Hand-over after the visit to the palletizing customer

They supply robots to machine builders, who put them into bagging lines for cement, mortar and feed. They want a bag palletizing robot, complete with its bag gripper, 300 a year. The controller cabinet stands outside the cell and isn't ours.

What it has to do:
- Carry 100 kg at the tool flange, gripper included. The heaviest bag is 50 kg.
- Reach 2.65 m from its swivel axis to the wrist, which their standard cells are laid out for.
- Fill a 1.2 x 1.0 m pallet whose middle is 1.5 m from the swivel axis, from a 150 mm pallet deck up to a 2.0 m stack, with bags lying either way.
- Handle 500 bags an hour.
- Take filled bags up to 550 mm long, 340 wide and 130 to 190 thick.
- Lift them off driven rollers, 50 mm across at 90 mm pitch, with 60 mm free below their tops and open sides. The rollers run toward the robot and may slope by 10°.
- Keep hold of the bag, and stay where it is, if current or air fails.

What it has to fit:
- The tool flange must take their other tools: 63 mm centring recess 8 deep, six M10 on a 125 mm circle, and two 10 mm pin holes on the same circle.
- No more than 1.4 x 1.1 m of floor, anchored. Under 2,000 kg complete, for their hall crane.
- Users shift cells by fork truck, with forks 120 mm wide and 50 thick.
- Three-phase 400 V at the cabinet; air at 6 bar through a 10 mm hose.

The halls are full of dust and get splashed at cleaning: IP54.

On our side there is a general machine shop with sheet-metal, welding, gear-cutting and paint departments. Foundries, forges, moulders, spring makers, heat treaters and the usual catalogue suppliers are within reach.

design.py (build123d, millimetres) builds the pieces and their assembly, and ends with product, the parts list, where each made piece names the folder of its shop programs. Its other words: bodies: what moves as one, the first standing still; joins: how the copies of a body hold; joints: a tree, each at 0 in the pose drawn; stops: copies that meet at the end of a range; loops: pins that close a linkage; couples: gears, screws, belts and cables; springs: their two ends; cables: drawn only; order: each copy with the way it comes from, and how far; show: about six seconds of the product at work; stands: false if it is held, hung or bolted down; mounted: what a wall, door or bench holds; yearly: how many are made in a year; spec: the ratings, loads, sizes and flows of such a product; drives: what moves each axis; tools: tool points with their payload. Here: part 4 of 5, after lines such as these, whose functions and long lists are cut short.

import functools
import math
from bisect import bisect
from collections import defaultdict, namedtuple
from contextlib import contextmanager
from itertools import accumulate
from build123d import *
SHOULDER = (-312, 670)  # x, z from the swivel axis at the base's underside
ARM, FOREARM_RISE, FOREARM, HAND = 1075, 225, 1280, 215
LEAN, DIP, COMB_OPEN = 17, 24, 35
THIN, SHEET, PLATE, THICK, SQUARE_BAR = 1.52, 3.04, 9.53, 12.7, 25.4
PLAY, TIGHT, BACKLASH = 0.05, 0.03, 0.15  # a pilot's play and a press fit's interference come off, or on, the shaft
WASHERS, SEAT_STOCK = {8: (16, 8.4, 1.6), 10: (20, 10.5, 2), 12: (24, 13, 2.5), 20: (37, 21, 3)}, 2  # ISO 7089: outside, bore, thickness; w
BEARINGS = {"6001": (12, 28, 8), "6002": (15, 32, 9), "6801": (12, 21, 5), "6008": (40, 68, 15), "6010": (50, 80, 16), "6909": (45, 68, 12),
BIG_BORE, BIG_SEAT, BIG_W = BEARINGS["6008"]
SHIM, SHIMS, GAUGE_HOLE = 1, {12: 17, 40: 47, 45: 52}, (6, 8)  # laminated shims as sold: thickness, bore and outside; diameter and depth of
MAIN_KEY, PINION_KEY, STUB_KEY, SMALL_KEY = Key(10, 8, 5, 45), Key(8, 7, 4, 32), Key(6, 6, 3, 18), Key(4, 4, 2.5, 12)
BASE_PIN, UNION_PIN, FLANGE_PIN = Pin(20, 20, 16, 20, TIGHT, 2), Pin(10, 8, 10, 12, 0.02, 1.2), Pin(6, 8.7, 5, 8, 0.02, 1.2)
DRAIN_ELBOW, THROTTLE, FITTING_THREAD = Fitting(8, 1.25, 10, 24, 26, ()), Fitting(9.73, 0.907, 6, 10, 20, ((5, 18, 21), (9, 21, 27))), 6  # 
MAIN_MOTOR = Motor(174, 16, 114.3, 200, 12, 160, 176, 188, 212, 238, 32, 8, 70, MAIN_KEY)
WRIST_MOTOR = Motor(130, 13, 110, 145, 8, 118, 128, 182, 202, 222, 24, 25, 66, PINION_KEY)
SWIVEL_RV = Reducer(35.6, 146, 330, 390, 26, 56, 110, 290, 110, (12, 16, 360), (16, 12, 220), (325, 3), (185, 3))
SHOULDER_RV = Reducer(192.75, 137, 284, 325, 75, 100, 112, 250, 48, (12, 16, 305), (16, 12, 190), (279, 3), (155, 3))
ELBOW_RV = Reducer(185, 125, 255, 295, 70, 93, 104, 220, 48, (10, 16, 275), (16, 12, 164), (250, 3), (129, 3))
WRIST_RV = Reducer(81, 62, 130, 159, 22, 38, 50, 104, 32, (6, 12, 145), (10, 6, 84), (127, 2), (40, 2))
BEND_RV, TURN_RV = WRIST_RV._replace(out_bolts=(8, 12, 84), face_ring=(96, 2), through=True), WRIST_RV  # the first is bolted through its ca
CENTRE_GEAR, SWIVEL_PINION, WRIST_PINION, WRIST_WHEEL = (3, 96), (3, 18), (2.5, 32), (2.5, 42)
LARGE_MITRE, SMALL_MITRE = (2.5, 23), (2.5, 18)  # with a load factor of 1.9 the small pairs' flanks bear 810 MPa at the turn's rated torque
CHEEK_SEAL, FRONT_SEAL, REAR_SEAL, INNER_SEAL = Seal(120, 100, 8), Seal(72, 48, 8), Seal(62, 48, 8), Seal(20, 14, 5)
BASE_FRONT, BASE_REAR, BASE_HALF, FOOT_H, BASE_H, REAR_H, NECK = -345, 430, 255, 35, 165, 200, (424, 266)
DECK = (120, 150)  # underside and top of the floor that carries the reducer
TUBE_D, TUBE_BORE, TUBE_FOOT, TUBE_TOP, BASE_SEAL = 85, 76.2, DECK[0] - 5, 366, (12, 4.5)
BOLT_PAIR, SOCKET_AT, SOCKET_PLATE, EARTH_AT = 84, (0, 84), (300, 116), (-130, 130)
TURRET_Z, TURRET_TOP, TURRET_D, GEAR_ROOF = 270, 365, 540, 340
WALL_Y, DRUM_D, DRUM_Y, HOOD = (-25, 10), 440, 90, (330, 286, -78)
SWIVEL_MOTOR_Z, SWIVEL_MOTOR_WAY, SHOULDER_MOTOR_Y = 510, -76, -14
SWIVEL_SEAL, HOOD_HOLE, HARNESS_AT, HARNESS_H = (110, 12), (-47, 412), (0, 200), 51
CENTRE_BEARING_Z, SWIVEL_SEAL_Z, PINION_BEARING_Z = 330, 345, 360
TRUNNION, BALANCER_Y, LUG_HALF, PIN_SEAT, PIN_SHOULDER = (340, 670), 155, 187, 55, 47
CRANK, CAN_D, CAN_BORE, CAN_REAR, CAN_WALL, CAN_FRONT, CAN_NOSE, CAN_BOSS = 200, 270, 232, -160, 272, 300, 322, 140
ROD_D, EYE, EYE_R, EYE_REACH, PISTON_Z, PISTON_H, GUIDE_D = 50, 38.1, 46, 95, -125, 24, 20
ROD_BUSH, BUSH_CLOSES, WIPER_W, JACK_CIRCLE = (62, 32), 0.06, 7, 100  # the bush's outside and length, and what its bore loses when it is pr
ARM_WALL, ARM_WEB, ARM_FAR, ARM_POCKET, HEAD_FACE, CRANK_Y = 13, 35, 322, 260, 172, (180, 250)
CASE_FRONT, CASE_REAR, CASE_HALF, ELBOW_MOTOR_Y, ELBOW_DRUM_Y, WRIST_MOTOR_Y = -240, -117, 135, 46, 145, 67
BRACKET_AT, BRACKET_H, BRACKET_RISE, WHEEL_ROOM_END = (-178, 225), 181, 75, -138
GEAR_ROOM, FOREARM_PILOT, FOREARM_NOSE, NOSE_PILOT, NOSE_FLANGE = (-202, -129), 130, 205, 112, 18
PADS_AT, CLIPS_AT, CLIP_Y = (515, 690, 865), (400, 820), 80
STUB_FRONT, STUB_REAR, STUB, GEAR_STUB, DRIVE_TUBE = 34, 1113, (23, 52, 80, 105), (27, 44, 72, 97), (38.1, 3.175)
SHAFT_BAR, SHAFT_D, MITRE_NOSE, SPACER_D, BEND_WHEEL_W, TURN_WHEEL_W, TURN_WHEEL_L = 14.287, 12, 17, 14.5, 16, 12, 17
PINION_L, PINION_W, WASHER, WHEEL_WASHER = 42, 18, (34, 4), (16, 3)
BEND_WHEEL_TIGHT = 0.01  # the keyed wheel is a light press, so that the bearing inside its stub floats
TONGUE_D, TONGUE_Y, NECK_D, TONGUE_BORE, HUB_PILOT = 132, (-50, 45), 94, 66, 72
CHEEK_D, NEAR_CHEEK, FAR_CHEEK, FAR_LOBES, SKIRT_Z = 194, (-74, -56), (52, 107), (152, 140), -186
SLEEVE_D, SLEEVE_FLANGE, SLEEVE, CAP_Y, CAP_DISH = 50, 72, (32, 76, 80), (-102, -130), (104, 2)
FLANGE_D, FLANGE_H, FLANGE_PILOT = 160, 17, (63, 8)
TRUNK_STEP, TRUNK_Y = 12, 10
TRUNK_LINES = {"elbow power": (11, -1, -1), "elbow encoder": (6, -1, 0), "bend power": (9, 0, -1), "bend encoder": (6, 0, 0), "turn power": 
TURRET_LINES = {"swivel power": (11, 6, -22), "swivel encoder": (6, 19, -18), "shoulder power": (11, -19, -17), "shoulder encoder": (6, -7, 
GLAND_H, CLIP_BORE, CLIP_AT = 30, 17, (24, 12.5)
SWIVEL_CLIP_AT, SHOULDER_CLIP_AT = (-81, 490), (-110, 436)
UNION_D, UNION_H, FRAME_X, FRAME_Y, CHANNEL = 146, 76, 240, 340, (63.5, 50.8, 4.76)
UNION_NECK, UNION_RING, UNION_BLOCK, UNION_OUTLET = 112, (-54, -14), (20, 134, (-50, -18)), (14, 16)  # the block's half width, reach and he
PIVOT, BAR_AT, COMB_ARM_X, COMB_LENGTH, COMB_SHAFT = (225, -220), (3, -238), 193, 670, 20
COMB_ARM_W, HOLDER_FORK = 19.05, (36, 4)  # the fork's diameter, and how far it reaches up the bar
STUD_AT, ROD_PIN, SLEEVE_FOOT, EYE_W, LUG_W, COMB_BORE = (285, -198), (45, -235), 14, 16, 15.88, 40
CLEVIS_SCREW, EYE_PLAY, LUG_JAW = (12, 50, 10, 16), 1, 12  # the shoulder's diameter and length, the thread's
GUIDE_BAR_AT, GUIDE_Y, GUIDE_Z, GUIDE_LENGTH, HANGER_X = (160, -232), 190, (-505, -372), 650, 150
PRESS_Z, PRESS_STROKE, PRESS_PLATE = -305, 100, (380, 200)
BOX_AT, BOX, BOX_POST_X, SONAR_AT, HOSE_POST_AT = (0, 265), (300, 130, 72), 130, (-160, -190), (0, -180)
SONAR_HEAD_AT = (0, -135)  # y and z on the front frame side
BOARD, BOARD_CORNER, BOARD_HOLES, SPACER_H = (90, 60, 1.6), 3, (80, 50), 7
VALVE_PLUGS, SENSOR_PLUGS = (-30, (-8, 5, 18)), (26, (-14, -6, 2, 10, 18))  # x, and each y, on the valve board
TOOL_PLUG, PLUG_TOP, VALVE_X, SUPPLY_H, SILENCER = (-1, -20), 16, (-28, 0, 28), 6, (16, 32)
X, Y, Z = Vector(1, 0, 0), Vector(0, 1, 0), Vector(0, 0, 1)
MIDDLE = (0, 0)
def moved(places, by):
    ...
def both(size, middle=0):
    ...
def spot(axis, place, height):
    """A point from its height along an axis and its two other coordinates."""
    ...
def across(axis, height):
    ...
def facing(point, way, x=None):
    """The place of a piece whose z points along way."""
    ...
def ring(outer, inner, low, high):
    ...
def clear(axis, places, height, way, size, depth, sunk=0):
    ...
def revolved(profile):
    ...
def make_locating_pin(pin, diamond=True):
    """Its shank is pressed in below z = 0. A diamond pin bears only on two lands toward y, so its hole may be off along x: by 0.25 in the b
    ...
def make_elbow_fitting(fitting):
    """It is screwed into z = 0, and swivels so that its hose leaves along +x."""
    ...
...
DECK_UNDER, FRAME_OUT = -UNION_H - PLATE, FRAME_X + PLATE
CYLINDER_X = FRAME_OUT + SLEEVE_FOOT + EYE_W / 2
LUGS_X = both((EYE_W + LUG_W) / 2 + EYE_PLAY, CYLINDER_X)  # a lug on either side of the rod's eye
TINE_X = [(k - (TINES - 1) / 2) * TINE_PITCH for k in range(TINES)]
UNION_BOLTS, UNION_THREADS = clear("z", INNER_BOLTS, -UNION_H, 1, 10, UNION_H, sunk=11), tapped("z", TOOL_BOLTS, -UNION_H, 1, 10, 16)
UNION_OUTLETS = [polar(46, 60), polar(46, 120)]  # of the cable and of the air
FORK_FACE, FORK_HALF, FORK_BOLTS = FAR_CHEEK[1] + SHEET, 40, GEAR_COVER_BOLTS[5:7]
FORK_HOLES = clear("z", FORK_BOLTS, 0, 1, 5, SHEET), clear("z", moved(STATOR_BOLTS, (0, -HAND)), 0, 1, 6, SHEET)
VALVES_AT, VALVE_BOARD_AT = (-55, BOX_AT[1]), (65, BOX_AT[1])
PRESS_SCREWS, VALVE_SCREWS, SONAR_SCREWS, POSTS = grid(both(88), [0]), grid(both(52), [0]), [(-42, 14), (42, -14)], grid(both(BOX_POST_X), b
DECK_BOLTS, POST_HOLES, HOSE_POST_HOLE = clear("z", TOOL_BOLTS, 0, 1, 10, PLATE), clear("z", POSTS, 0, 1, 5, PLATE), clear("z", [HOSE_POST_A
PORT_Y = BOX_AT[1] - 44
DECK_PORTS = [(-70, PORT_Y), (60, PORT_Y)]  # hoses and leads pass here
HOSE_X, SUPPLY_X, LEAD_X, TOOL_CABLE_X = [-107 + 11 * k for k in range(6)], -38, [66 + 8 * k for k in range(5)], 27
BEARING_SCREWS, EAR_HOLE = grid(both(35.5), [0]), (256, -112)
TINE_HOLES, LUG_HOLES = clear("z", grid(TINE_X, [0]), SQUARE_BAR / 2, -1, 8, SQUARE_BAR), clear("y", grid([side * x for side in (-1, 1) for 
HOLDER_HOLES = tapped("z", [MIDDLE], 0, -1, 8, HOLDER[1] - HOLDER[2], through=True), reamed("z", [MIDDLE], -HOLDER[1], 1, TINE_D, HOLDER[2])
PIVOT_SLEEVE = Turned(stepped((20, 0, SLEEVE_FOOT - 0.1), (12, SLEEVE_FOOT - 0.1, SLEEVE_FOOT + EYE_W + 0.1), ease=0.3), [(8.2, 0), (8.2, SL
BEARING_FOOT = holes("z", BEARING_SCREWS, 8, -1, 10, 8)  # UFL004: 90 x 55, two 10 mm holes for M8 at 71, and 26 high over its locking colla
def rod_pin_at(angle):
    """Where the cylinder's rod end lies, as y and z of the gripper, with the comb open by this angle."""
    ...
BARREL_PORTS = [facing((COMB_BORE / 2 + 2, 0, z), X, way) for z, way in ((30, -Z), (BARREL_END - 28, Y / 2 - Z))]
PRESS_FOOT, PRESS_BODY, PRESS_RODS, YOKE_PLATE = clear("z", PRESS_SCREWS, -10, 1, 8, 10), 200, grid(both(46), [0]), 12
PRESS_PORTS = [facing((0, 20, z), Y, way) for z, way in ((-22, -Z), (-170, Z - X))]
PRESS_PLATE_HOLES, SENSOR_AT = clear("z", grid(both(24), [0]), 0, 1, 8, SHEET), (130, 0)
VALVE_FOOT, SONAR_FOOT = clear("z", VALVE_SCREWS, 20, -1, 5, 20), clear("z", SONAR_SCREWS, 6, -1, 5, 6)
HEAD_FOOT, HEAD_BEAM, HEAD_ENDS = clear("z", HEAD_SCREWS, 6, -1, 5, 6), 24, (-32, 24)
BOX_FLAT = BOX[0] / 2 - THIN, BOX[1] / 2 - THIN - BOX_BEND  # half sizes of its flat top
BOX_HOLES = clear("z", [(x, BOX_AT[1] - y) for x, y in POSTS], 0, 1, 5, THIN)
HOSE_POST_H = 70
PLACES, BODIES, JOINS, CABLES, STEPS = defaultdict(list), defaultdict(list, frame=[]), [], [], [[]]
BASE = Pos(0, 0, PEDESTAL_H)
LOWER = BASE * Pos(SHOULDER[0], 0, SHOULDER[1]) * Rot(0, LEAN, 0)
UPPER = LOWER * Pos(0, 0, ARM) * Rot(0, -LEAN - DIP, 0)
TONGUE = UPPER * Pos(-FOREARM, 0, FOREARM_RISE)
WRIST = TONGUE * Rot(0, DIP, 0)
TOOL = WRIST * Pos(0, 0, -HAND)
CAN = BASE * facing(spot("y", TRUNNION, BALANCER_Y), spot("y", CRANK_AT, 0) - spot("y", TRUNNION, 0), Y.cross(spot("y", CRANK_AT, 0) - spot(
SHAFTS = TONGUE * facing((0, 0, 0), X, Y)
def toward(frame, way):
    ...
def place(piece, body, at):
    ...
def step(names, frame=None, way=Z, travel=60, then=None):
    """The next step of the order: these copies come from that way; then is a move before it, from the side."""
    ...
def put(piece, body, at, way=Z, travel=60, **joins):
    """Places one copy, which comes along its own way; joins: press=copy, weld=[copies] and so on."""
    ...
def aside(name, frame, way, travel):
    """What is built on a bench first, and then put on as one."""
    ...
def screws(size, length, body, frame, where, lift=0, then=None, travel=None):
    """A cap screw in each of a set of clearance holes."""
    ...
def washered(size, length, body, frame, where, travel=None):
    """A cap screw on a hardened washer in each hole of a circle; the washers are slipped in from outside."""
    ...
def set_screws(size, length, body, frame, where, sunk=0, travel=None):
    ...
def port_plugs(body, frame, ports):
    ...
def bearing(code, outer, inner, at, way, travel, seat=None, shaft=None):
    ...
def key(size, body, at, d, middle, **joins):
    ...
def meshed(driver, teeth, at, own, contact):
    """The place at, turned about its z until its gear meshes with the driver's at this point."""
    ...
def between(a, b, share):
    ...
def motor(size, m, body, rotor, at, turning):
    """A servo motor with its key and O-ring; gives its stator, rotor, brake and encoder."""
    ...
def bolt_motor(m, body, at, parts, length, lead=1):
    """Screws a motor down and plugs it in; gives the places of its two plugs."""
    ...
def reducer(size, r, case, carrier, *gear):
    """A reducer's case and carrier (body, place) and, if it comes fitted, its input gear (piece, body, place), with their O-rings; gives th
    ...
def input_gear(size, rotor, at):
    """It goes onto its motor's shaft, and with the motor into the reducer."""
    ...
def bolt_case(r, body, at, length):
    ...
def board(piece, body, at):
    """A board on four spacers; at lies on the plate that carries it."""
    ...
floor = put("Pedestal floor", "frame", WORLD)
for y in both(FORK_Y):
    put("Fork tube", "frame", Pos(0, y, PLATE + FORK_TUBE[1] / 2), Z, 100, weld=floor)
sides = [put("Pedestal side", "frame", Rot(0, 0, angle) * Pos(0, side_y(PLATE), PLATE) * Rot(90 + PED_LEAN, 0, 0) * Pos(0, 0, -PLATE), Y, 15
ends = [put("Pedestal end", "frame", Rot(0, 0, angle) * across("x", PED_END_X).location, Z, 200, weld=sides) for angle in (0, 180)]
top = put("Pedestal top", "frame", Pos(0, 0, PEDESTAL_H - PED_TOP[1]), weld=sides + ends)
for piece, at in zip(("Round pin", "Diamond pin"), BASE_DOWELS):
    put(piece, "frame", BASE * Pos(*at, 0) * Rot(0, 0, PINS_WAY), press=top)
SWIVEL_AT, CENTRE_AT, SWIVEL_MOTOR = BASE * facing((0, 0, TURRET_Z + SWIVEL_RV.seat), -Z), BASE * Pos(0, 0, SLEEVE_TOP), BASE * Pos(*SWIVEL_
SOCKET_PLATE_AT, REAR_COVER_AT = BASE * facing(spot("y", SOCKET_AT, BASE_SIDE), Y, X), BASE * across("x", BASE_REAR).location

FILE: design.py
with aside("swivel", BASE, Z, 300):
    turret = put("Turret", "turret", BASE)
    port_plugs("turret", BASE, TURRET_PORTS)
    put("Harness clamp", "turret", BASE * Pos(*HARNESS_AT, TURRET_TOP), Z, 20)
    screws(6, 12, "turret", BASE * Pos(*HARNESS_AT, TURRET_TOP), CLAMP_FOOT)
    TURRET_CLIPS = [BASE * facing(spot("y", at, WALL_Y[0]), -Y, way) for at, way in ((SWIVEL_CLIP_AT, -Z), (SHOULDER_CLIP_AT, -X))]
    for at in TURRET_CLIPS:
        put("Cable clip", "turret", at, Z, 20)
        screws(6, 12, "turret", at, CLIP_HOLE)
    put("Swivel lip seal", "turret", BASE * Pos(0, 0, SWIVEL_SEAL_Z), -Z, 100, press=turret)
    with aside("swivel reducer", BASE, -Z, 100):
        swivel_rv = reducer("Swivel", SWIVEL_RV, ("turret", SWIVEL_AT), ("frame", SWIVEL_AT), ("Swivel input sleeve", "centre gear", CENTRE_AT))
        centre_gear = put("Centre gear", "centre gear", CENTRE_AT)
        screws(8, 20, "centre gear", CENTRE_AT, CENTRE_HOLES)
        bearing("6820", "turret", "centre gear", BASE * Pos(0, 0, CENTRE_BEARING_Z), Z, 20, shaft=swivel_rv[2])
    bolt_case(SWIVEL_RV, "turret", SWIVEL_AT, 50)
    base = put("Base", "frame", BASE, -Z, 200)
    screws(16, 55, "frame", BASE, BASE_HOLES[2])
    with aside("cable tube", BASE, -Z, 400):
        cable_tube = put("Cable tube", "frame", BASE, press=base)
        put("Tube bush", "frame", BASE * Pos(0, 0, TUBE_TOP), Z, 20, press=cable_tube)
    put("Harness gland", "frame", BASE * Pos(0, 0, TUBE_FOOT), -Z, 160, press=cable_tube)
    DRAIN = BASE * facing((*DRAIN_AT, DECK[0]), -Z, X + Y)
    put("Drain elbow", "frame", DRAIN, Z, 140)
    put("Base seal", "frame", BASE, -Z, 20, glue=base)
    EARTH = BASE * facing((*EARTH_AT, DECK[0] + 3), -Z, X)
    put("Earth lug", "frame", EARTH, Z, 140)
    screws(6, 12, "frame", EARTH, clear("z", [MIDDLE], 1, -1, 6, 0))
for side in (1, -1):
    anchors = BASE_HOLES[0]._replace(points=[p for p in BASE_HOLES[0].points if p.Y * side > 0])
    step([place("Washer M20", "frame", BASE * Pos(p)) for p in anchors.points], BASE, Z, 10, Y * side * 300)
    screws(20, 65, "frame", BASE, anchors, 3, Y * side * 300)
with aside("socket plate", BASE, Y, 80):
    put("Socket plate", "frame", SOCKET_PLATE_AT)
    for name, (at, d) in SOCKETS.items():
        put(name, "frame", SOCKET_PLATE_AT * Pos(*at, SHEET))
        put(f"{name} nut", "frame", SOCKET_PLATE_AT * Pos(*at, -5), -Z, 30)
    put("Drain cap", "frame", SOCKET_PLATE_AT * Pos(*SOCKETS["Drain bulkhead"][0], SHEET), Z, 20, press="Drain bulkhead-1")
    BACKUP_AT = SOCKET_PLATE_AT * Pos(*BACKUP_BOARD_AT, 0) * Rot(180, 0, 0)
    board("Backup board", "frame", BACKUP_AT)
screws(6, 12, "frame", SOCKET_PLATE_AT, SOCKET_PLATE_HOLES[0])
put("Battery box", "frame", BASE * Pos(*BATTERY_AT, REAR_H), Z, 20)
screws(5, 16, "frame", BASE * Pos(*BATTERY_AT, REAR_H), BATTERY_HOLES)
put("Rear cover", "frame", REAR_COVER_AT)
screws(6, 12, "frame", REAR_COVER_AT, REAR_COVER_HOLES)
for where in SIDE_THREADS:
    set_screws(12, 12, "frame", BASE, where)

turning = meshed(CENTRE_AT, CENTRE_GEAR[1], SWIVEL_MOTOR, SWIVEL_PINION[1], between(CENTRE_AT, SWIVEL_MOTOR, 0.8))
with aside("swivel motor", BASE, Z, 230):
    swivel_motor = motor("Main", MAIN_MOTOR, "turret", "swivel rotor", SWIVEL_MOTOR, turning)
    with aside("swivel pinion", turning, -Z, 80):
        swivel_pinion = put("Swivel pinion", "swivel rotor", turning)
        bearing("6010", "turret", "swivel rotor", turning * Pos(0, 0, PINION_JOURNAL[0]), Z, 150, shaft=swivel_pinion)
    screws(10, 130, "swivel rotor", turning, clear("z", [MIDDLE], PINION_SEAT, 1, 10, 0))
swivel_plugs = bolt_motor(MAIN_MOTOR, "turret", SWIVEL_MOTOR, swivel_motor, 30)

# ---- shoulder and lower arm
shoulder_seat, SHOULDER_MOTOR = facing((0, DRUM_Y - SHOULDER_RV.seat, 0), Y), BASE * facing(spot("y", SHOULDER, SHOULDER_MOTOR_Y), -Y)
SHOULDER_CASE = BASE * Pos(spot("y", SHOULDER, 0)) * shoulder_seat
with aside("shoulder reducer", BASE, Y, 260):
    shoulder_rv = reducer("Shoulder", SHOULDER_RV, ("turret", SHOULDER_CASE), ("lower arm", LOWER * shoulder_seat))
bolt_case(SHOULDER_RV, "turret", SHOULDER_CASE, 50)
with aside("lower arm", LOWER, Y, 200):
    put("Lower arm", "lower arm", LOWER)
    for piece, hole in (("Buffer", BUFFER_HOLE), ("Buffer", BACK_BUFFER_HOLE), ("Elbow buffer", ELBOW_BUFFER_HOLE)):
        put(piece, "lower arm", LOWER * facing(hole.points[0], -hole.way), Z, 20)
    for hole in NIPPLE_HOLES:
        put("Grease nipple", "lower arm", LOWER * facing(hole.points[0], -hole.way), Z, 120)
screws(16, 60, "lower arm", LOWER, ARM_HOLES[0])
with aside("shoulder motor", BASE, -Y, 150):
    shoulder_motor = motor("Main", MAIN_MOTOR, "turret", "shoulder rotor", SHOULDER_MOTOR, SHOULDER_MOTOR)
    shoulder_input = input_gear("Shoulder", "shoulder rotor", SHOULDER_MOTOR)
shoulder_plugs = bolt_motor(MAIN_MOTOR, "turret", SHOULDER_MOTOR, shoulder_motor, 30)

# ---- balancer, closed in a press; two jack screws hold its rod out until the pins are in, and plugs then take their place
ROD_AT = CAN * Pos(0, 0, ROD_OUT)
EYE_AT = ROD_AT * facing((0, -EYE / 2, 0), Y, Z)
with aside("balancer", LOWER, Vector(0.35, 0, 1).normalized(), 400):
    can = put("Balancer can", "can", CAN)
    put("Rod bush", "can", CAN * Pos(0, 0, CAN_WALL), press=can)
    port_plugs("can", CAN, [CAN_PORT])
    pivots = [bearing("6008", "can", "turret", CAN * facing(Y * side * TRUNNION_FLOOR, Y * side), Z, 25, can)[1:] for side in (-1, 1)]
    springs = [put(name, "can", CAN * Pos(0, 0, CAN_WALL - SPRING_LENGTH), -Z, 450) for name in ("Outer spring", "Inner spring")]
    with aside("piston", CAN, -Z, 580):
        put("Balancer rod", "balancer rod", ROD_AT)
        put("Piston", "balancer rod", ROD_AT * Pos(0, 0, ROD_END), -Z, 40)
        set_screws(5, 12, "balancer rod", ROD_AT * Pos(0, 0, ROD_END), PISTON_LOCK[1], PISTON_LOCK[1].points[0].X - 12 - (ROD_D - PLAY) / 2, 60)
    put("Rod wiper", "can", CAN * Pos(0, 0, CAN_NOSE - WIPER_W), Z, 100, press=can)
    with aside("rod eye", CAN, Z, 40):
        eye = put("Rod eye", "balancer rod", EYE_AT)
        pivots.append([bearing("6008", "balancer rod", "lower arm", EYE_AT * Pos(0, 0, EYE_FLOOR + k * BIG_W), Z, 40, eye)[1] for k in range(2)])
    set_screws(6, 6, "balancer rod", EYE_AT, EYE_LOCK, (EYE - EYE_THREAD.d) / 2 - 6, 130)
    with aside("can cover", CAN, -Z, 240):
        put("Can cover", "can", CAN)
        put("Guide pin", "can", CAN * Pos(0, 0, GUIDE_FOOT), Z, 30)
    screws(6, 20, "can", CAN, CAN_COVER_HOLES[0])
PINS = [*(("Trunnion pin", "turret", BASE * facing(spot("y", TRUNNION, y), way)) for y, way in zip(LUG_FACES, (Y, -Y))), ("Crank pin", "lower arm", LOWER * facing((CRANK, CRANK_Y[1], 0), -Y))]
for (piece, body, at), rings in zip(PINS, pivots):
    put(piece, body, at, -Z, 130, press=rings)
    screws(6, 16, body, at, PIN_HOLES)
step([place("Blanking plug", "can", CAN * facing(p, -Z)) for p in JACK_HOLES.points], CAN, -Z, 15)

# ---- elbow housing, forearm and the wrist's shafts
elbow_seat, ELBOW_MOTOR = facing((0, ELBOW_DRUM_Y - ELBOW_RV.seat, 0), Y), UPPER * facing((0, ELBOW_MOTOR_Y, 0), -Y)
BEND_MOTOR, TURN_MOTOR = (UPPER * facing(spot("x", at, CASE_REAR), X, x) for at, x in zip(WRIST_MOTORS_AT, (-Z, Y)))
STUBS_AT = SHAFTS * Pos(0, 0, STUB_FRONT), SHAFTS * facing((0, 0, STUB_REAR), -Z)


def shimmed_mitre(body, at, shaft):
    put("Shim 12", body, at * Pos(0, 0, MITRE_HUB[SMALL_MITRE][2]), -Z, 25)
    key(SMALL_KEY, body, at, SHAFT_D, MITRE_KEY_Z)
    gear = put("Small mitre gear", body, at, -Z, 25, press=shaft)
    put("Wheel washer", body, at * Pos(0, 0, MITRE_NOSE - WHEEL_WASHER[1]), -Z, 10)
    screws(4, 12, body, at, clear("z", [MIDDLE], MITRE_NOSE - WHEEL_WASHER[1], 1, 4, 0))
    return gear


def mitre_dowels(body, at, gear):
    for h in mitre_pins(MITRE_HUB[LARGE_MITRE][0]):
        put("Dowel 4x8", body, at * facing(h.points[0] + h.way * 0.2, h.way), -Z, 15, press=gear)


def spacer(name, body, at, way):
    put(name, body, at * Pos(0, 0, SPACERS[name][0]), way, 50)


def bearing_pair(code, starts, way, shaft, seat=None):
    """Two bearings of the inner shaft with a spacer between them, slid on from that way."""
    first, second = starts[::round(way.Z)]
    bearing(code, "bend shaft", "turn shaft", SHAFTS * Pos(0, 0, first), way, 90, seat, shaft)
    put("Pair spacer", "turn shaft", SHAFTS * Pos(0, 0, starts[0] + BEARINGS[code][2]), way, 90)
    bearing(code, "bend shaft", "turn shaft", SHAFTS * Pos(0, 0, second), way, 50, seat, shaft)


def screwed_wheel(body, at, shaft):
    """A turn wheel, drawn onto its shaft's end; at is the wheel's place."""
    wheel = put("Turn wheel", body, at, Z, 30, press=shaft)
    put("Wheel washer", body, at * Pos(0, 0, TURN_WHEEL_L), Z, 10)
    screws(4, 12, body, at, clear("z", [MIDDLE], TURN_WHEEL_L + WHEEL_WASHER[1], -1, 4, 0))
    return wheel


def wrist_motor(name, at, teeth_first):
    """The two pinions are one piece, turned end for end, so that each meets its own wheel."""
    m, rotor = WRIST_MOTOR, f"{name} rotor"
    turning = meshed(SHAFTS, WRIST_WHEEL[1], at, WRIST_PINION[1], between(SHAFTS * Pos(0, 0, FOREARM + CASE_REAR), at, 0.57))
    end = turning * Pos(0, 0, -m.shoulder - PINION_L)
    with aside(f"{name} motor", at, Z, 100):
        parts = motor("Wrist", m, "forearm", rotor, at, turning)
        pinion = put("Wrist pinion", rotor, end if teeth_first else end * facing((0, 0, PINION_L), -Z), -Z if teeth_first else Z, 50)
        put("End washer", rotor, end * Pos(0, 0, -WASHER[1]), -Z, 10)
        screws(8, 25, rotor, end, clear("z", [MIDDLE], -WASHER[1], 1, 8, 0))
    return parts, pinion, bolt_motor(m, "forearm", at, parts, 25, lead=-1)

with aside("upper arm", UPPER, -Y, 100):
    elbow_housing = put("Elbow housing", "forearm", UPPER)
    port_plugs("forearm", UPPER, ELBOW_PORTS)
    put("Dowel 10x20", "forearm", TONGUE * facing(spot("x", BELL_DOWEL, BELL_FACE - 10), X), -Z, 20, press=elbow_housing)
    with aside("forearm", UPPER, -X, 120):
        forearm = put("Forearm", "forearm", TONGUE)
        set_screws(12, 12, "forearm", TONGUE, COLLAR_PORT, 1)
        put("Dowel 6x16", "forearm", TONGUE * facing(spot("x", NOSE_DOWEL, FOREARM_NOSE - 7), X), -Z, 20, press=forearm)
        with aside("wrist drive", TONGUE, -X, 1000):
            wrist_housing = put("Wrist housing", "forearm", TONGUE)
            port_plugs("forearm", TONGUE, [TONGUE_PORT])
            with aside("drive shafts", TONGUE, X, 200):
                with aside("drive tube", SHAFTS, Z, 0):
                    tube = put("Drive tube", "bend shaft", SHAFTS)
                    put("Shaft steady", "bend shaft", SHAFTS * Pos(0, 0, STEADY_AT - sum(STEADY_GROOVE[1:]) / 2), Z, 500)
                    put("Dowel 4x8", "bend shaft", SHAFTS * facing(STEADY_PIN.points[0], -X), -Z, 15, press=tube)
                    stubs = [put(piece, "bend shaft", at, -Z, 40, weld=tube) for piece, at in zip(("Gear stub", "Tube stub"), STUBS_AT)]
                for stub, at in zip(stubs, STUBS_AT):
                    put("Inner shaft seal", "bend shaft", at * Pos(0, 0, SEAL_DEPTH - INNER_SEAL.width), -Z, 70, press=stub)
                # What is peeled off one shim goes onto the other; so the mitre gear is set to its apex.
                put("Shim 40", "bend shaft", SHAFTS * Pos(0, 0, FRONT_SEAT + BIG_W), -Z, 60)
                bearing("6008", "forearm", "bend shaft", SHAFTS * Pos(0, 0, FRONT_SEAT), -Z, 60, wrist_housing, stubs[0])
                put("Shim 40", "bend shaft", SHAFTS * Pos(0, 0, FRONT_SEAT - SHIM), -Z, 60)
                tube_mitre = put("Large mitre gear", "bend shaft", SHAFTS, -Z, 35, press=stubs[0])
                mitre_dowels("bend shaft", SHAFTS, tube_mitre)
                with aside("inner shaft", SHAFTS, -Z, 1130):
                    with aside("inner tube", SHAFTS, Z, 0):
                        inner_shaft = put("Inner shaft", "turn shaft", SHAFTS)
                        shaft_nose, shaft_tail = (put(piece, "turn shaft", SHAFTS, way, 20, weld=inner_shaft) for piece, way in (("Shaft nose", -Z), ("Shaft tail", Z)))
                    bearing_pair("6001", FRONT_PAIR, -Z, shaft_nose, stubs[0])
                    shaft_mitre = shimmed_mitre("turn shaft", SHAFTS, shaft_nose)
                bearing_pair("6801", REAR_PAIR, Z, shaft_tail)
            put("Circlip", "forearm", SHAFTS * Pos(0, 0, CIRCLIP_AT), Z, 1100, snap=wrist_housing)
            put("Front tube seal", "forearm", SHAFTS * Pos(0, 0, SEAT_MOUTH), Z, 1100, press=wrist_housing)
        washered(8, 35, "forearm", TONGUE, NOSE_HOLES, travel=290)
        put("Rear tube seal", "forearm", SHAFTS * facing(Z * (REAR_SEAL_AT + REAR_SEAL.width), -Z), -Z, 100, press=forearm)
        bearing("6008", "forearm", "bend shaft", SHAFTS * Pos(0, 0, REAR_SEAT), Z, 90, shaft=stubs[1])
        put("Bearing retainer", "forearm", SHAFTS * Pos(0, 0, FOREARM_END), Z, 80)
        screws(5, 12, "forearm", SHAFTS * Pos(0, 0, FOREARM_END), RETAINER_HOLES)
        key(STUB_KEY, "bend shaft", STUBS_AT[1], LARGE_BORE, STUB[0] / 2)
        bend_wheel = put("Bend wheel", "bend shaft", SHAFTS * Pos(0, 0, STUB_REAR - STUB[0]), press=stubs[1])
        set_screws(4, 6, "bend shaft", SHAFTS * Pos(0, 0, STUB_REAR - STUB[0]), BEND_LOCK, 1 - BEND_WHEEL_TIGHT / 2, 130)
        spacer("Rear spacer", "turn shaft", SHAFTS, Z)
        key(SMALL_KEY, "turn shaft", SHAFTS, SHAFT_D, wheel_key_z(INNER_SPAN))
        turn_wheel = screwed_wheel("turn shaft", SHAFTS * Pos(0, 0, TURN_WHEEL_AT), shaft_tail)
    washered(12, 45, "forearm", TONGUE, BELL_HOLES)
    bend_motor, bend_pinion, bend_plugs = wrist_motor("bend", BEND_MOTOR, True)
    turn_motor, turn_pinion, turn_plugs = wrist_motor("turn", TURN_MOTOR, False)
    with aside("elbow reducer", UPPER, Y, 150):
        elbow_rv = reducer("Elbow", ELBOW_RV, ("forearm", UPPER * elbow_seat), ("lower arm", LOWER * Pos(0, 0, ARM) * elbow_seat))
    bolt_case(ELBOW_RV, "forearm", UPPER * elbow_seat, 45)
screws(16, 60, "lower arm", LOWER, ARM_HOLES[1])
with aside("elbow motor", UPPER, -Y, 300):
    elbow_motor = motor("Main", MAIN_MOTOR, "forearm", "elbow rotor", ELBOW_MOTOR, ELBOW_MOTOR)
    elbow_input = input_gear("Elbow", "elbow rotor", ELBOW_MOTOR)
elbow_plugs = bolt_motor(MAIN_MOTOR, "forearm", ELBOW_MOTOR, elbow_motor, 30, lead=-1)
for at, *_ in ARM_ENDS:
    cover = LOWER * facing(spot("y", at, ARM_FAR), Y)
    with aside(f"arm cover at {at[1]}", cover, Z, 20):
        plate = put("Arm cover", "lower arm", cover)
        put("Grommet", "lower arm", cover * facing(Z * SHEET, -Z) if at == HEAD_AT else cover, Z, 15, press=plate)  # the trunk passes the two in opposite ways
    screws(6, 12, "lower arm", cover, ARM_COVER_HOLES)
BRACKET = UPPER * facing(spot("y", BRACKET_AT, CASE_HALF + 4), Y, X)
put("Harness bracket", "forearm", BRACKET, Z, 200)
screws(6, 12, "forearm", BRACKET, CLAMP_FOOT)
FOREARM_CLIPS = [TONGUE * facing((x, CLIP_Y, 0), Y) for x in CLIPS_AT]
for at in FOREARM_CLIPS:
    put("Cable clip", "forearm", at, Z, 20)
    screws(6, 12, "forearm", at, CLIP_HOLE)

# ---- wrist
bend_seat, turn_seat = facing((0, TONGUE_Y[0] - WRIST_RV.length, 0), Y), facing((0, 0, TURN_INPUT), -Z)
IDLER = WRIST * Pos(spot("y", IDLER_AT, 0))
BEND_INPUT = meshed(SHAFTS, LARGE_MITRE[1], TONGUE * facing((0, 0, 0), -Y), LARGE_MITRE[1], (TONGUE * Pos(25, -25, 0)).position)
CROSS = meshed(SHAFTS, SMALL_MITRE[1], TONGUE * facing((0, 0, 0), Y), SMALL_MITRE[1], (TONGUE * Pos(15, 15, 0)).position)
IDLING = meshed(CROSS, WRIST_WHEEL[1], IDLER * facing((0, 0, 0), Y), WRIST_WHEEL[1], between(CROSS, IDLER, 0.5))
TURN_GEAR = meshed(IDLING, SMALL_MITRE[1], IDLER * facing((0, 0, 0), -Z), SMALL_MITRE[1], (IDLER * Pos(0, 15, -15)).position)


def cartridge(body, holder, at, fixed):
    """A cross shaft with its bearings, mitre gear and wheel, in a sleeve that is screwed in; gives the two gears."""
    with aside(f"{body} cartridge", at, Z, 100):
        sleeve = put("Bearing sleeve", holder, fixed)
        first = bearing("6001", holder, body, at * Pos(0, 0, CROSS_JOURNALS[0] - 8), -Z, 20, sleeve)
        shaft = put("Cross shaft", body, at, Z, 80, press=first[1])
        bearing("6001", holder, body, at * Pos(0, 0, CROSS_JOURNALS[1]), Z, 40, sleeve, shaft)
        mitre = shimmed_mitre(body, at, shaft)
        key(SMALL_KEY, body, at, SHAFT_D, wheel_key_z(CROSS_SPAN))
    screws(4, 12, holder, fixed, SLEEVE_HOLES, travel=40)
    return mitre, screwed_wheel(body, at * Pos(0, 0, SLEEVE[2]), shaft)


with aside("yoke", WRIST, -Z, 200):
    yoke = put("Yoke", "wrist", WRIST)
    port_plugs("wrist", WRIST, YOKE_PORTS)
    put("Cheek seal", "wrist", WRIST * facing(Y * (CHEEK_SEAL_AT + CHEEK_SEAL.width), -Y), -Z, 70, press=yoke)
with aside("bend reducer", WRIST, -Y, 100):
    bend_rv = reducer("Bend", BEND_RV, ("wrist", WRIST * bend_seat), ("forearm", TONGUE * bend_seat))
    with aside("bend input", BEND_INPUT, -Z, 80):
        bend_mitre = put("Large mitre gear", "bend input", BEND_INPUT)
        put("Shim 45", "bend input", BEND_INPUT * Pos(0, 0, INPUT_BEARING_AT - SHIM), Z, 30)
        bearing("6909", "forearm", "bend input", BEND_INPUT * Pos(0, 0, INPUT_BEARING_AT), Z, 30, wrist_housing, bend_mitre)
        bend_input = put("Bend input gear", "bend input", BEND_INPUT, Z, 35, press=bend_mitre)
        mitre_dowels("bend input", BEND_INPUT, bend_mitre)
screws(8, 60, "forearm", TONGUE * bend_seat, CARRIER_BOLTS)
screws(6, 25, "wrist", WRIST * bend_seat, clear("z", case_bolts(WRIST_RV), WRIST_RV.seat, 1, 6, 0))
CAP_AT, HUB_AT, GEAR_COVER_AT = WRIST * facing((0, NEAR_CHEEK[0], 0), -Y), TONGUE * facing((0, 0, 0), Y), WRIST * across("y", FAR_CHEEK[1] + SHEET).location
put("Wrist cap", "wrist", CAP_AT)
screws(5, 35, "wrist", CAP_AT, CAP_HOLES)
port_plugs("wrist", CAP_AT, [CAP_PORT])
with aside("cheek hub", HUB_AT, Z, 80):
    hub = put("Cheek hub", "forearm", HUB_AT)
    bearing("6820", "wrist", "forearm", HUB_AT * Pos(0, 0, CHEEK_BEARING_AT), -Z, 45, yoke, hub)
screws(6, 45, "forearm", HUB_AT, HUB_HOLES[0], travel=80)
cross_mitre, cross_wheel = cartridge("cross shaft", "forearm", CROSS, HUB_AT)
idler_mitre, idler_wheel = cartridge("idler", "wrist", IDLING, IDLER * facing((0, 0, 0), Y))
put("Gear cover", "wrist", GEAR_COVER_AT, -Z, 20)
screws(5, 12, "wrist", GEAR_COVER_AT, clear("z", [p for p in GEAR_COVER_BOLTS if p not in FORK_BOLTS], 0, 1, 5, 0))
FORK_AT = GEAR_COVER_AT * Pos(0, 0, -SHEET)
put("Torque fork", "wrist", FORK_AT, -Z, 20)
screws(5, 16, "wrist", FORK_AT, FORK_HOLES[0])
WRIST_CLIP = WRIST * facing(spot("y", WRIST_CLIP_AT, FAR_CHEEK[1] + SHEET), Y, Z)
put("Cable clip", "wrist", WRIST_CLIP, Z, 20)
screws(6, 16, "wrist", WRIST_CLIP, CLIP_HOLE)
with aside("turn reducer", WRIST, -Z, 90):
    turn_rv = reducer("Turn", TURN_RV, ("wrist", WRIST * turn_seat), ("tool", WRIST * turn_seat), ("Turn input gear", "turn input", TURN_GEAR))
    turn_mitre = shimmed_mitre("turn input", TURN_GEAR, turn_rv[2])
bolt_case(WRIST_RV, "wrist", WRIST * turn_seat, 25)
with aside("tool flange", TOOL, -Z, 30):
    flange = put("Tool flange", "tool", TOOL)
    put("Flange diamond pin", "tool", TOOL * Rot(0, 0, -FLANGE_PIN_WAY) * Pos(FLANGE_PIN_R, 0, FLANGE_H), Z, 20, press=flange)
    put("Core plug", "tool", TOOL * facing(Z * (FLANGE_H - 1), -Z), Z, 30, press=flange)
screws(10, 20, "tool", TOOL, FLANGE_HOLES[0])

# ---- gripper
DECK_AT, DECK_TOP = TOOL * Pos(0, 0, DECK_UNDER), TOOL * Pos(0, 0, -UNION_H)
SIDES = {"far": (1, TOOL), "near": (-1, TOOL * Rot(0, 0, 180))}
COMBS, CYLINDERS, cylinders = {}, {}, {}
with aside("rotary union", TOOL, -Z, 50):
    union, _ = step([place("Rotary union rotor", "tool", TOOL), place("Rotary union stator", "wrist", TOOL)])
    for z, way in ((0, Z), (-UNION_H, -Z)):
        put("Union diamond pin", "tool", TOOL * facing((*TOOL_DOWELS[0], z), way), Z, 20, press=union)
    put("Dowel 10x20", "tool", TOOL * Pos(*TOOL_DOWELS[1], -UNION_H - UNION_PIN.head), -Z, 20, press=union)
screws(10, 80, "tool", TOOL, UNION_BOLTS)
screws(6, 16, "wrist", FORK_AT, FORK_HOLES[1])
with aside("gripper", TOOL, -Z, 200):
    with aside("gripper frame", TOOL, Z, 0):  # TIG welded
        deck = put("Deck", "tool", DECK_AT)
        frame_sides = [put("Frame side", "tool", at * across("x", FRAME_X).location, Z, 20, weld=deck) for _, at in SIDES.values()]
        for _, at in SIDES.values():
            put("Cross channel", "tool", at * facing((0, FRAME_Y, -98 - CHANNEL[0] / 2), X, -Z), Y, 20, weld=frame_sides)
        for name, (_, at) in SIDES.items():
            with aside(f"{name} guide", at, -Z, 100):
                bar = put("Guide bar", "tool", at * Pos(0, *GUIDE_BAR_AT), weld=frame_sides)
                hangers = [put("Guide hanger", "tool", at * across("x", x - THICK / 2).location, -Y, 30, weld=bar) for x in both(HANGER_X)]
                put("Guide plate", "tool", at * across("y", GUIDE_Y + SHEET).location, -Y, 80, weld=hangers)
    VALVES, SONAR, VALVE_BOARD, HOSE_POST_FOOT = (DECK_TOP * Pos(*at, 0) for at in (VALVES_AT, SONAR_AT, VALVE_BOARD_AT, HOSE_POST_AT))
    step([place(piece, "tool", DECK_AT * Pos(*at, 0)) for piece, at in zip(("Edge grommet", "Lead grommet"), DECK_PORTS)], TOOL, Z, 20)
    put("Valve block", "tool", VALVES)
    screws(5, 30, "tool", VALVES, VALVE_FOOT)
    board("Valve board", "tool", VALVE_BOARD)
    step([place("Cover post", "tool", DECK_TOP * Pos(*at, 0)) for at in POSTS], TOOL, Z, 10)
    screws(5, 20, "tool", DECK_AT, POST_HOLES)
    BOX_TOP = DECK_TOP * Pos(*BOX_AT, BOX[2]) * Rot(180, 0, 0)
    put("Cover seal", "tool", DECK_TOP * Pos(*BOX_AT, 0), Z, 80, glue=deck)
    with aside("valve cover", BOX_TOP, -Z, 80):
        channel = put("Valve cover", "tool", BOX_TOP)
        for angle in (0, 180):
            put("Cover end", "tool", BOX_TOP * Rot(0, 0, angle) * across("x", BOX_FLAT[0]).location, Z, 20, weld=channel)
    screws(5, 12, "tool", BOX_TOP, BOX_HOLES)
    put("Height sensor", "tool", SONAR)
    screws(5, 16, "tool", SONAR, SONAR_FOOT)
    put("Hose post", "tool", HOSE_POST_FOOT)
    screws(8, 25, "tool", DECK_AT, HOSE_POST_HOLE, travel=450)
    put("Hose clamp", "tool", HOSE_POST_FOOT * Pos(0, 0, HOSE_POST_H), Z, 20)
    SONAR_HEAD = SIDES["near"][1] * across("x", FRAME_OUT).location * Pos(*SONAR_HEAD_AT, 0)
    put("Sonar head", "tool", SONAR_HEAD)
    screws(5, 16, "tool", SONAR_HEAD, HEAD_FOOT)
    for name, (side, at) in SIDES.items():
        body = f"{name} comb"
        comb = COMBS[name] = at * Pos(0, *PIVOT) * Rot(COMB_OPEN, 0, 0)
        for way in (1, -1):
            foot = at * facing((way * FRAME_X, *PIVOT), X * -way, Y)
            step([place("Flange bearing", "tool", foot), place("Flange bearing insert", body, foot)], foot, Z, 20)
            step([place("Countersunk screw M8x30", "tool", foot * facing((*p, -PLATE), -Z)) for p in BEARING_SCREWS], foot, -Z, 35)  # flush, for the cylinder swings over them
            step([place("Washer M8", "tool", foot * Pos(p)) for p in BEARING_FOOT.points], foot, Z, 20)
            step([place("Lock nut M8", "tool", foot * Pos(p + Z * WASHERS[8][2])) for p in BEARING_FOOT.points], foot, Z, 20)
        bar_at = comb * Pos(0, *BAR_AT)
        arms_at = [comb * across("x", x).location for x in (COMB_ARM_X, -COMB_ARM_X - COMB_ARM_W)]
        with aside(body, comb, -Z, 100):
            with aside(f"{body} frame", comb, Z, 0):
                bar = put("Comb bar", body, bar_at)
                for arm_at in arms_at:
                    put("Comb arm", body, arm_at, Y, 20, weld=bar)
            step([place("Rod lug", body, comb * across("x", side * x - LUG_W / 2).location) for x in LUGS_X], comb, Y, 30)
            screws(8, 40, body, bar_at, LUG_HOLES._replace(points=[p for p in LUG_HOLES.points if p.X * side > 0]))
            holders = [bar_at * Pos(x, 0, -SQUARE_BAR / 2) for x in TINE_X]
            step([place("Tine holder", body, holder) for holder in holders], comb, -Z, 20)
            screws(8, 40, body, bar_at, TINE_HOLES)
            step([place("Tine", body, comb * Pos(x, BAR_AT[0], 0)) for x in TINE_X], comb, -Z, 30)
            step([place("Set screw M5x20", body, holder * facing(HOLDER_HOLES[2].points[0] - Y, Y)) for holder in holders], comb, Y, 30)
        put("Comb shaft", body, comb * facing((0, 0, 0), X), Z, 500)
        step([place("Set screw M5x12", body, arm_at * facing((-COMB_SHAFT / 2 - 12, 0, COMB_ARM_W / 2), -X)) for arm_at in arms_at], comb, -Y, 500)
        stud, rod_pin = (Vector(CYLINDER_X, y * side, z) for y, z in (STUD_AT, rod_pin_at(COMB_OPEN)))
        cylinder = CYLINDERS[name] = TOOL * facing(stud, rod_pin - stud, X)
        sleeve_at, clevis_at = TOOL * facing(stud - X * (CYLINDER_X - FRAME_OUT), X), TOOL * facing(rod_pin + X * (LUGS_X[1] + LUG_W / 2 - CYLINDER_X), X)
        with aside(f"{name} cylinder", at, Y, 100):
            cylinders[name] = step([place("Comb cylinder", f"{name} barrel", cylinder), place("Comb cylinder rod", f"{name} rod", cylinder)])
            put("Pivot sleeve", "tool", sleeve_at, -Z, 20)
            for port in BARREL_PORTS:
                put("Throttle valve", f"{name} barrel", cylinder * port, Z, 20)
        end = sleeve_at * Pos(0, 0, PIVOT_SLEEVE.outside[-1][1])
        put("Washer M8", "tool", end, Z, 5)
        screws(8, 60, "tool", end, clear("z", [MIDDLE], WASHERS[8][2], -1, 8, 0))
        behind = sleeve_at * facing(Z * -PLATE, -Z)  # the pivot is bolted through the frame side
        put("Hard washer M8", "tool", behind, Z, 20)
        put("Lock nut M8", "tool", behind * Pos(0, 0, WASHERS[8][2]), Z, 20)
        put("Clevis screw", body, clevis_at, Z, 70)
        put("Lock nut M10", body, clevis_at * facing(Z * -CLEVIS_SCREW[1], -Z), Z, 17)
washered(10, 25, "tool", DECK_AT, DECK_BOLTS)
press = step([place("Press cylinder", "tool", DECK_AT), place("Press cylinder slide", "press plate", DECK_AT)], TOOL, -Z, 50)
screws(8, 20, "tool", DECK_AT, PRESS_FOOT)
for port in PRESS_PORTS:
    put("Throttle valve", "tool", DECK_AT * port, Z, 20)
PLATE_AT = TOOL * Pos(0, 0, PRESS_Z - SHEET)
with aside("press plate", TOOL, -Z, 30):
    put("Press plate", "press plate", PLATE_AT)
    put("Bag sensor", "press plate", PLATE_AT * Pos(*SENSOR_AT, 0), -Z, 70)
    put("Bag sensor nut", "press plate", PLATE_AT * Pos(*SENSOR_AT, SHEET), Z, 60)
step([place("Button screw M8x12", "press plate", PLATE_AT * facing(p, -Z)) for p in PRESS_PLATE_HOLES.points], TOOL, -Z, 15)  # smooth, for the bag's sake


# ================================================================ cables and hoses
def stop(body, frame, point, way):
    return [body, list((frame * Pos(Vector(point))).position), list(toward(frame, Vector(way).normalized()))]


def cable(d, finish, *stops):
    CABLES.append({"d": d, "finish": finish, "through": list(stops)})


def plug_end(body, at, plug, top=False):
    return stop(body, at, (0, 0, plug[3]), -Z) if top else stop(body, at, (0, -plug[2] / 2, plug[3] / 2), Y)


def from_socket(name, u, v):
    return stop("frame", SOCKET_PLATE_AT, (*moved([(u, v)], SOCKETS[name][0])[0], SHEET - 16), -Z)


def fitting_end(body, at, fitting):
    return stop(body, at, (fitting.reach, 0, fitting.height), -X)


def clipped(body, at, d, side, way):
    """A line in a clip, on this side of its fellow; way is 1 or -1 along the clip's x."""
    return [stop(body, at, (x, CLIP_AT[0] + side * (CLIP_BORE - d) / 2, CLIP_AT[1]), X * way) for x in both(8)[::way]]


# The harness from the base to the elbow housing: body, frame, point, heading and the way across.
# It is of torsion cable (450 degrees each way in 0.5 m), clamped on both sides of every joint, so that no twist or pull reaches a plug.
GLAND_ENDS, TWIST_END, GROMMET_Y = (TUBE_FOOT, TUBE_FOOT + GLAND_H), TUBE_TOP - 12, ARM_FAR + SHEET
TRUNK = [("frame", BASE, (0, 85, 48), -Y, X), *(("frame", BASE, (0, TRUNK_Y, z), Z, X) for z in GLAND_ENDS), ("turret", BASE, (0, TRUNK_Y, TWIST_END), Z, X), ("turret", BASE, (0, 72, 412), Y, X), ("turret", BASE, (*HARNESS_AT, TURRET_TOP + HARNESS_H), Y, X), ("turret", BASE, (0, 330, 420), Y, X),
         ("turret", BASE, (-150, 490, 540), Vector(-1, 0, 0.8), Y), ("lower arm", LOWER, (0, GROMMET_Y, 0), -Y, -X), ("lower arm", LOWER, (0, 240, 95), Z, -X), ("lower arm", LOWER, (-55, 245, 480), Z, -X),
         ("lower arm", LOWER, (-15, 268, 900), Z, -X), ("lower arm", LOWER, (0, 270, ARM - 55), Z, -X), ("lower arm", LOWER, (0, GROMMET_Y, ARM), Y, -X),
         ("forearm", UPPER, (-80, 470, 150), Vector(-0.5, 0, 1), Vector(-1, 0, -0.5)), ("forearm", UPPER, (BRACKET_AT[0], CASE_HALF + 4 + BRACKET_H, BRACKET_AT[1] + BRACKET_RISE), -Y, Vector(-1, 0, -0.5))]

def trunk(line, finish, start, *rest):
    """One line of the harness, from its socket through the arm and on."""
    d, u, v = TRUNK_LINES[line]
    cable(d, finish, start, *(stop(body, frame, Vector(point) + (side.normalized() * u + way.cross(side).normalized() * v) * TRUNK_STEP, way) for body, frame, point, way, side in TRUNK), *rest)


def to_turret(line, finish, start, *rest):
    d, x, y = TURRET_LINES[line]
    cable(d, finish, start, stop("frame", BASE, (x, 70, 20), -Y), *(stop("frame", BASE, (x, y, z), Z) for z in GLAND_ENDS), stop("turret", BASE, (x, y, TWIST_END), Z), *rest)


on_turret, on_upper, on_wrist, on_tool = (functools.partial(stop, *where) for where in (("turret", BASE), ("forearm", UPPER), ("wrist", WRIST), ("tool", TOOL)))


def through_deck(x):
    return [on_tool((x, PORT_Y, z), -Z) for z in (-58, -90)]


def over(x, plug, way):
    """The top of a lead's arch from its port in the deck to a plug on the valve board (way 1), or back."""
    a, b = Vector(x, PORT_Y, PLUG_TOP - UNION_H), Vector(*moved([plug], VALVE_BOARD_AT)[0], PLUG_TOP - UNION_H)
    return on_tool((a + b + Z * (b - a).length) / 2, (b - a) * way)


POWER, SIGNAL, AIR = "black rubber", "dark grey rubber", "#2a62b8 plastic"
# Supply, all from the controller in its own cabinet, whose two-channel stop circuit cuts the amplifiers and lets the brakes close:
#   560 V DC link, 8 kVA over a cycle: amplifiers 1 to 3 (16 A rated, 47 A peak) feed the swivel, shoulder and elbow motors by 4 x 4 mm2 cables of 11 mm.
#     At 1.6 N m/A and 110 degrees a second a motor needs 342 of the link's 396 V; it gives 25 N m continuously up to 1,720 rpm, and faster for the second that a move takes.
#     Amplifiers 4 and 5 (6 A, 18 A peak) feed the bend and turn motors by 4 x 1.5 mm2 cables of 9 mm; all leave the power socket.
#   24 V, 7 A brake output: one pair in each of these five cables, 1.5 A for a main motor's brake and 1 A for a wrist motor's.
#   5 V, 1.5 A: the five encoders, with their serial lines, by 6 mm cables from the signal socket. The backup board adds 6 V from the battery box.
#   24 V, 1 A tool supply: a 7 mm cable from the signal socket to the valve board, which feeds three valve coils (0.1 A each),
#     each cylinder's position transmitter, the bag sensor and the height sensor.
#   Air, 6 bar: a 10 mm hose from the bulkhead to the valve block, and 6 mm hoses to both ends of each cylinder. A valve without current keeps its comb shut.
#   Earth: a core in each motor cable, and a 6 mm2 lead from the power socket to a screw of its own in the base.
cable(5, "#9bb52c plastic", from_socket("Power socket", -20, 0), stop("frame", EARTH, (0, -24, 3), Y))
cable(10, "white plastic", from_socket("Drain bulkhead", 0, 0), fitting_end("frame", DRAIN, DRAIN_ELBOW))
to_turret("swivel power", POWER, from_socket("Power socket", 0, 14), on_turret((-26, -40, 424), (-1, -0.1, 0.9)), *clipped("turret", TURRET_CLIPS[0], 11, -1, -1), plug_end("turret", swivel_plugs[0], POWER_PLUG))
to_turret("swivel encoder", SIGNAL, from_socket("Signal socket", 10, 8), on_turret((-16, -40, 430), (-1, -0.1, 0.9)), *clipped("turret", TURRET_CLIPS[0], 6, 1, -1), on_turret((-16, -52, 680), Z), plug_end("turret", swivel_plugs[1], ENCODER_PLUG))
to_turret("shoulder power", POWER, from_socket("Power socket", -13, 10), on_turret((-42, -30, 401), (-1, -0.4, 0.55)), *clipped("turret", TURRET_CLIPS[1], 11, 1, 1), on_turret((-165, -42, 410), -X), on_turret((-214, -58, 480), Z),
          plug_end("turret", shoulder_plugs[0], POWER_PLUG))
to_turret("shoulder encoder", SIGNAL, from_socket("Signal socket", 2, 11), on_turret((-36, -48, 408), (-1, -0.3, 0.6)), *clipped("turret", TURRET_CLIPS[1], 6, -1, 1), on_turret((-175, -54, 418), (-1, -0.2, 0)),
          on_turret((-255, -130, 560), (0, -1, 0.4)), on_turret((-261, -232, 610), Z), plug_end("turret", shoulder_plugs[1], ENCODER_PLUG))
trunk("elbow power", POWER, from_socket("Power socket", 13, 8), on_upper((-75, 175, 228), (0.6, -1, -0.4)), on_upper((-45, 110, 215), -Y), on_upper((20, 15, 170), (1, -0.2, -0.8)), on_upper((98, 5, 60), -Z), plug_end("forearm", elbow_plugs[0], POWER_PLUG))
trunk("elbow encoder", SIGNAL, from_socket("Signal socket", -8, 8), on_upper((-62, 180, 232), (0.6, -1, -0.4)), on_upper((-32, 110, 215), -Y), on_upper((10, -60, 110), (0.2, -1, -0.2)), on_upper((51, -172, 55), -Z), plug_end("forearm", elbow_plugs[1], ENCODER_PLUG))
trunk("bend power", POWER, from_socket("Power socket", -12, -8), on_upper((-98, 175, 228), (0.6, -1, -0.4)), on_upper((-72, 110, 215), -Y), plug_end("forearm", bend_plugs[0], POWER_PLUG))
trunk("bend encoder", SIGNAL, from_socket("Signal socket", -10, -3), on_upper((-86, 178, 230), (0.6, -1, -0.4)), on_upper((-58, 110, 217), -Y), on_upper((-20, 0, 222), X), on_upper((70, 0, 224), X), on_upper((96, -30, 246), -Y), plug_end("forearm", bend_plugs[1], ENCODER_PLUG))
trunk("turn power", POWER, from_socket("Power socket", 10, -10), plug_end("forearm", turn_plugs[0], POWER_PLUG, top=True))
trunk("turn encoder", SIGNAL, from_socket("Signal socket", 0, -10), on_upper((-90, 160, 322), X), on_upper((50, 152, 300), X), plug_end("forearm", turn_plugs[1], ENCODER_PLUG, top=True))
# The tool cable and the air hose cross the bend in a free loop about its axis, clamped at both ends, and end on the rotary union's ring: the turn does not move them.
for line, finish, start, side, outlet, x, end in (("tool cable", SIGNAL, from_socket("Signal socket", 10, -4), 1, UNION_OUTLETS[0], TOOL_CABLE_X, [on_tool((TOOL_CABLE_X, PORT_Y, -60), Z), over(TOOL_CABLE_X, TOOL_PLUG, 1), stop("tool", VALVE_BOARD, (*TOOL_PLUG, PLUG_TOP), -Z)]),
                                                  ("air", "black plastic", from_socket("Air bulkhead", 0, 0), -1, UNION_OUTLETS[1], SUPPLY_X, [on_tool((SUPPLY_X, PORT_Y, SUPPLY_H - UNION_H), Z)])):
    d = TRUNK_LINES[line][0]
    clips = [at for clip in FOREARM_CLIPS[::-1] for at in clipped("forearm", clip, d, -side, -1)]
    loop = stop("forearm", TONGUE, (85, 290, 6 * side), -X), on_wrist((4 * side - 22, 190, 20 + 4 * side), -Y)
    trunk(line, finish, start, on_upper((-260, 158, 251 + 10 * side), (-1, -0.3, -0.3)), *clips, *loop, *clipped("wrist", WRIST_CLIP, d, side, -1), stop("wrist", TOOL, (9 * side, UNION_BLOCK[1] - 11, UNION_BLOCK[2][1]), -Z))
    cable(d, finish, on_tool((*outlet, -UNION_H - UNION_OUTLET[1]), -Z), on_tool(((outlet[0] + x) / 2, 130, -170), Y), on_tool((x, PORT_Y, -90), Z), *end)
cable(4, SIGNAL, stop("tool", SONAR, (-20, 22, 40), Y), on_tool((-240, -70, -40), (-1, 1, 0)), stop("tool", SONAR_HEAD, (0, HEAD_ENDS[1], HEAD_BEAM), -Y))
cable(4, SIGNAL, stop("frame", BASE, (*BATTERY_AT, REAR_H), -Z), stop("frame", BASE, (360, 0, 110), -X), stop("frame", BASE, (150, 110, 84), (-1, 1, 0)), stop("frame", BACKUP_AT, (30, 0, PLUG_TOP), -Z))
cable(6, SIGNAL, from_socket("Signal socket", 0, 0), stop("frame", BASE, (10, 190, 84), X), stop("frame", BACKUP_AT, (-5, 0, PLUG_TOP), -Z))
for k, (name, (side, _)) in enumerate(SIDES.items()):
    for port, at in enumerate(BARREL_PORTS):
        x, lane = HOSE_X[2 + 2 * k + port], side * EAR_HOLE[0] + 8 * port - 4
        cable(6, AIR, on_tool((x, VALVES_AT[1] - 26, -40), -Y), *through_deck(x), on_tool((x + 70, 240, -118 - 8 * port) if side > 0 else (x + 190, 110, -118 - 8 * port), (1, side - 1, 0)),
              on_tool((FRAME_X - 25, lane, EAR_HOLE[1]), X), on_tool((FRAME_OUT + 6, lane, EAR_HOLE[1]), X), *([stop(f"{name} barrel", CYLINDERS[name], (34, 20, 30), Z)] if port else []), fitting_end(f"{name} barrel", CYLINDERS[name] * at, THROTTLE))
for port, (x, at, bend) in enumerate(zip(HOSE_X, PRESS_PORTS, ((-12, 75, -182), (-48, 62, -208)))):
    cable(6, AIR, on_tool((VALVES_AT[0] - 39, VALVES_AT[1] + 32 - 10 * port, -40), -X), on_tool((x - 14, 272, -40), -Y), on_tool((x - 2, 239, -40), (0.2, -1, 0)), *through_deck(x), on_tool(bend, (0.4, -1, 0)), fitting_end("tool", DECK_AT * at, THROTTLE))
for x, y in zip(VALVE_X, VALVE_PLUGS[1]):
    cable(3, SIGNAL, stop("tool", VALVE_BOARD, (VALVE_PLUGS[0], y, PLUG_TOP), Z), stop("tool", VALVES, (62, y + 12, 62), -X), stop("tool", VALVES, (x + 20, y + 16, 62), -X), stop("tool", VALVES, (x, y + 16, 52), (-0.5, 0, -1)))
SENSOR_WAYS = [[on_tool((120, 60, -104), -Y), on_tool((0, -110, -104), -X), on_tool((-190, -90, -80), Z), on_tool((-262, -140, -36), -Y), stop("tool", SONAR, (-80, 0, 40), X)],
               # The bag sensor's lead is of flexing cable, and hangs in a wide half turn that opens as the press goes down.
               [on_tool((120, 180, -155), (1, -0.8, -0.1)), on_tool((200, 70, -165), -Y), on_tool((165, 8, -182), (-1, -0.5, -0.5)), stop("press plate", PLATE_AT, (*SENSOR_AT, 56), -Z)],
               [on_tool((70, 120, -135), (-0.3, -1, -0.3)), on_tool((30, 20.5, -160), -Y)],
               *([on_tool((FRAME_X - 70, y - 40 * side, z), (1, side, 0)), on_tool((FRAME_X - 20, y, z), X), on_tool((FRAME_OUT + 6, y, z), X), stop(f"{name} barrel", CYLINDERS[name], (40, 10, 20), Z), stop(f"{name} barrel", CYLINDERS[name], (18.5, 10, 70), -X)]
                 for name, (side, _) in [*SIDES.items()][::-1] for y, z in [(side * EAR_HOLE[0], EAR_HOLE[1] - 7)])]
for x, y, way in zip(LEAD_X, SENSOR_PLUGS[1], SENSOR_WAYS):
    cable(4, SIGNAL, stop("tool", VALVE_BOARD, (SENSOR_PLUGS[0], y, PLUG_TOP), Z), over(x, (SENSOR_PLUGS[0], y), -1), *through_deck(x), *way)


def copies(piece, shape):
    return [at * shape for at in PLACES[piece]]


if __name__ == "__main__":
    assembly = Compound(children=[
        *copies("Pedestal floor", make_pedestal_floor()),  # Pedestal floor
        *copies("Fork tube", make_fork_tube()),  # Fork tube
        *copies("Pedestal side", make_pedestal_side()),  # Pedestal side
        *copies("Pedestal end", make_pedestal_end()),  # Pedestal end
        *copies("Pedestal top", make_pedestal_top()),  # Pedestal top
        *copies("Round pin", make_locating_pin(BASE_PIN, diamond=False)),  # Round pin
        *copies("Diamond pin", make_locating_pin(BASE_PIN)),  # Diamond pin
        *copies("Flange diamond pin", make_locating_pin(FLANGE_PIN)),  # Flange diamond pin
        *copies("Union diamond pin", make_locating_pin(UNION_PIN)),  # Union diamond pin
        *copies("Turret", make_turret()),  # Turret
        *copies("Harness clamp", make_harness_clamp()),  # Harness clamp
        *copies("Swivel lip seal", make_lip_seal(SWIVEL_SEAL[0], TUBE_D - 0.1, SWIVEL_SEAL[1])),  # Swivel lip seal
        *copies("Swivel reducer case", make_reducer_case(SWIVEL_RV)),  # Swivel reducer case
        *copies("Swivel reducer carrier", make_reducer_carrier(SWIVEL_RV)),  # Swivel reducer carrier
        *copies("Swivel input sleeve", make_input_sleeve()),  # Swivel input sleeve
        *copies("Swivel reducer seal", make_reducer_seal(SWIVEL_RV)),  # Swivel reducer seal
        *copies("Swivel main bearing", make_main_bearing(SWIVEL_RV)),  # Swivel main bearing
        *copies("Swivel input bearing", make_plain_bearing("6820")),  # Swivel input bearing
        *copies("Centre gear", make_centre_gear()),  # Centre gear
        *copies("Base", make_base()),  # Base
        *copies("Cable tube", make_cable_tube()),  # Cable tube
        *copies("Tube bush", make_tube_bush()),  # Tube bush
        *copies("Harness gland", make_harness_gland()),  # Harness gland
        *copies("Drain elbow", make_elbow_fitting(DRAIN_ELBOW)),  # Drain elbow
        *copies("Base seal", make_base_seal()),  # Base seal
        *copies("Earth lug", make_earth_lug()),  # Earth lug
        *copies("Socket plate", make_socket_plate()),  # Socket plate
        *copies("Power socket", make_socket(SOCKETS["Power socket"][1])),  # Power socket
        *copies("Power socket nut", make_socket_nut(SOCKETS["Power socket"][1])),  # Power socket nut
        *copies("Signal socket", make_socket(SOCKETS["Signal socket"][1])),  # Signal socket
        *copies("Signal socket nut", make_socket_nut(SOCKETS["Signal socket"][1])),  # Signal socket nut
        *copies("Air bulkhead", make_socket(SOCKETS["Air bulkhead"][1])),  # Air bulkhead
        *copies("Air bulkhead nut", make_socket_nut(SOCKETS["Air bulkhead"][1])),  # Air bulkhead nut
        *copies("Drain bulkhead", make_socket(SOCKETS["Drain bulkhead"][1])),  # Drain bulkhead
        *copies("Drain bulkhead nut", make_socket_nut(SOCKETS["Drain bulkhead"][1])),  # Drain bulkhead nut
        *copies("Drain cap", make_drain_cap()),  # Drain cap
        *copies("Board spacer", revolved(ring(6, 3.2, 0, SPACER_H))),  # Board spacer
        *copies("Backup board", make_board()),  # Backup board
        *copies("Battery box", make_battery_box()),  # Battery box
        *copies("Rear cover", make_rear_cover()),  # Rear cover
        *copies("Main motor stator", make_motor_stator(MAIN_MOTOR)),  # Main motor stator
        *copies("Main motor rotor", make_motor_rotor(MAIN_MOTOR)),  # Main motor rotor
        *copies("Main motor brake", make_motor_brake(MAIN_MOTOR)),  # Main motor brake
        *copies("Main motor encoder", make_motor_encoder(MAIN_MOTOR)),  # Main motor encoder
        *copies("Main motor bearing", make_motor_bearing(MAIN_MOTOR)),  # Main motor bearing
        *copies("Main motor O-ring", make_o_ring(round(MAIN_MOTOR.pilot) + 6, O_RING_CORD)),  # Main motor O-ring
        *copies("Swivel pinion", make_swivel_pinion()),  # Swivel pinion
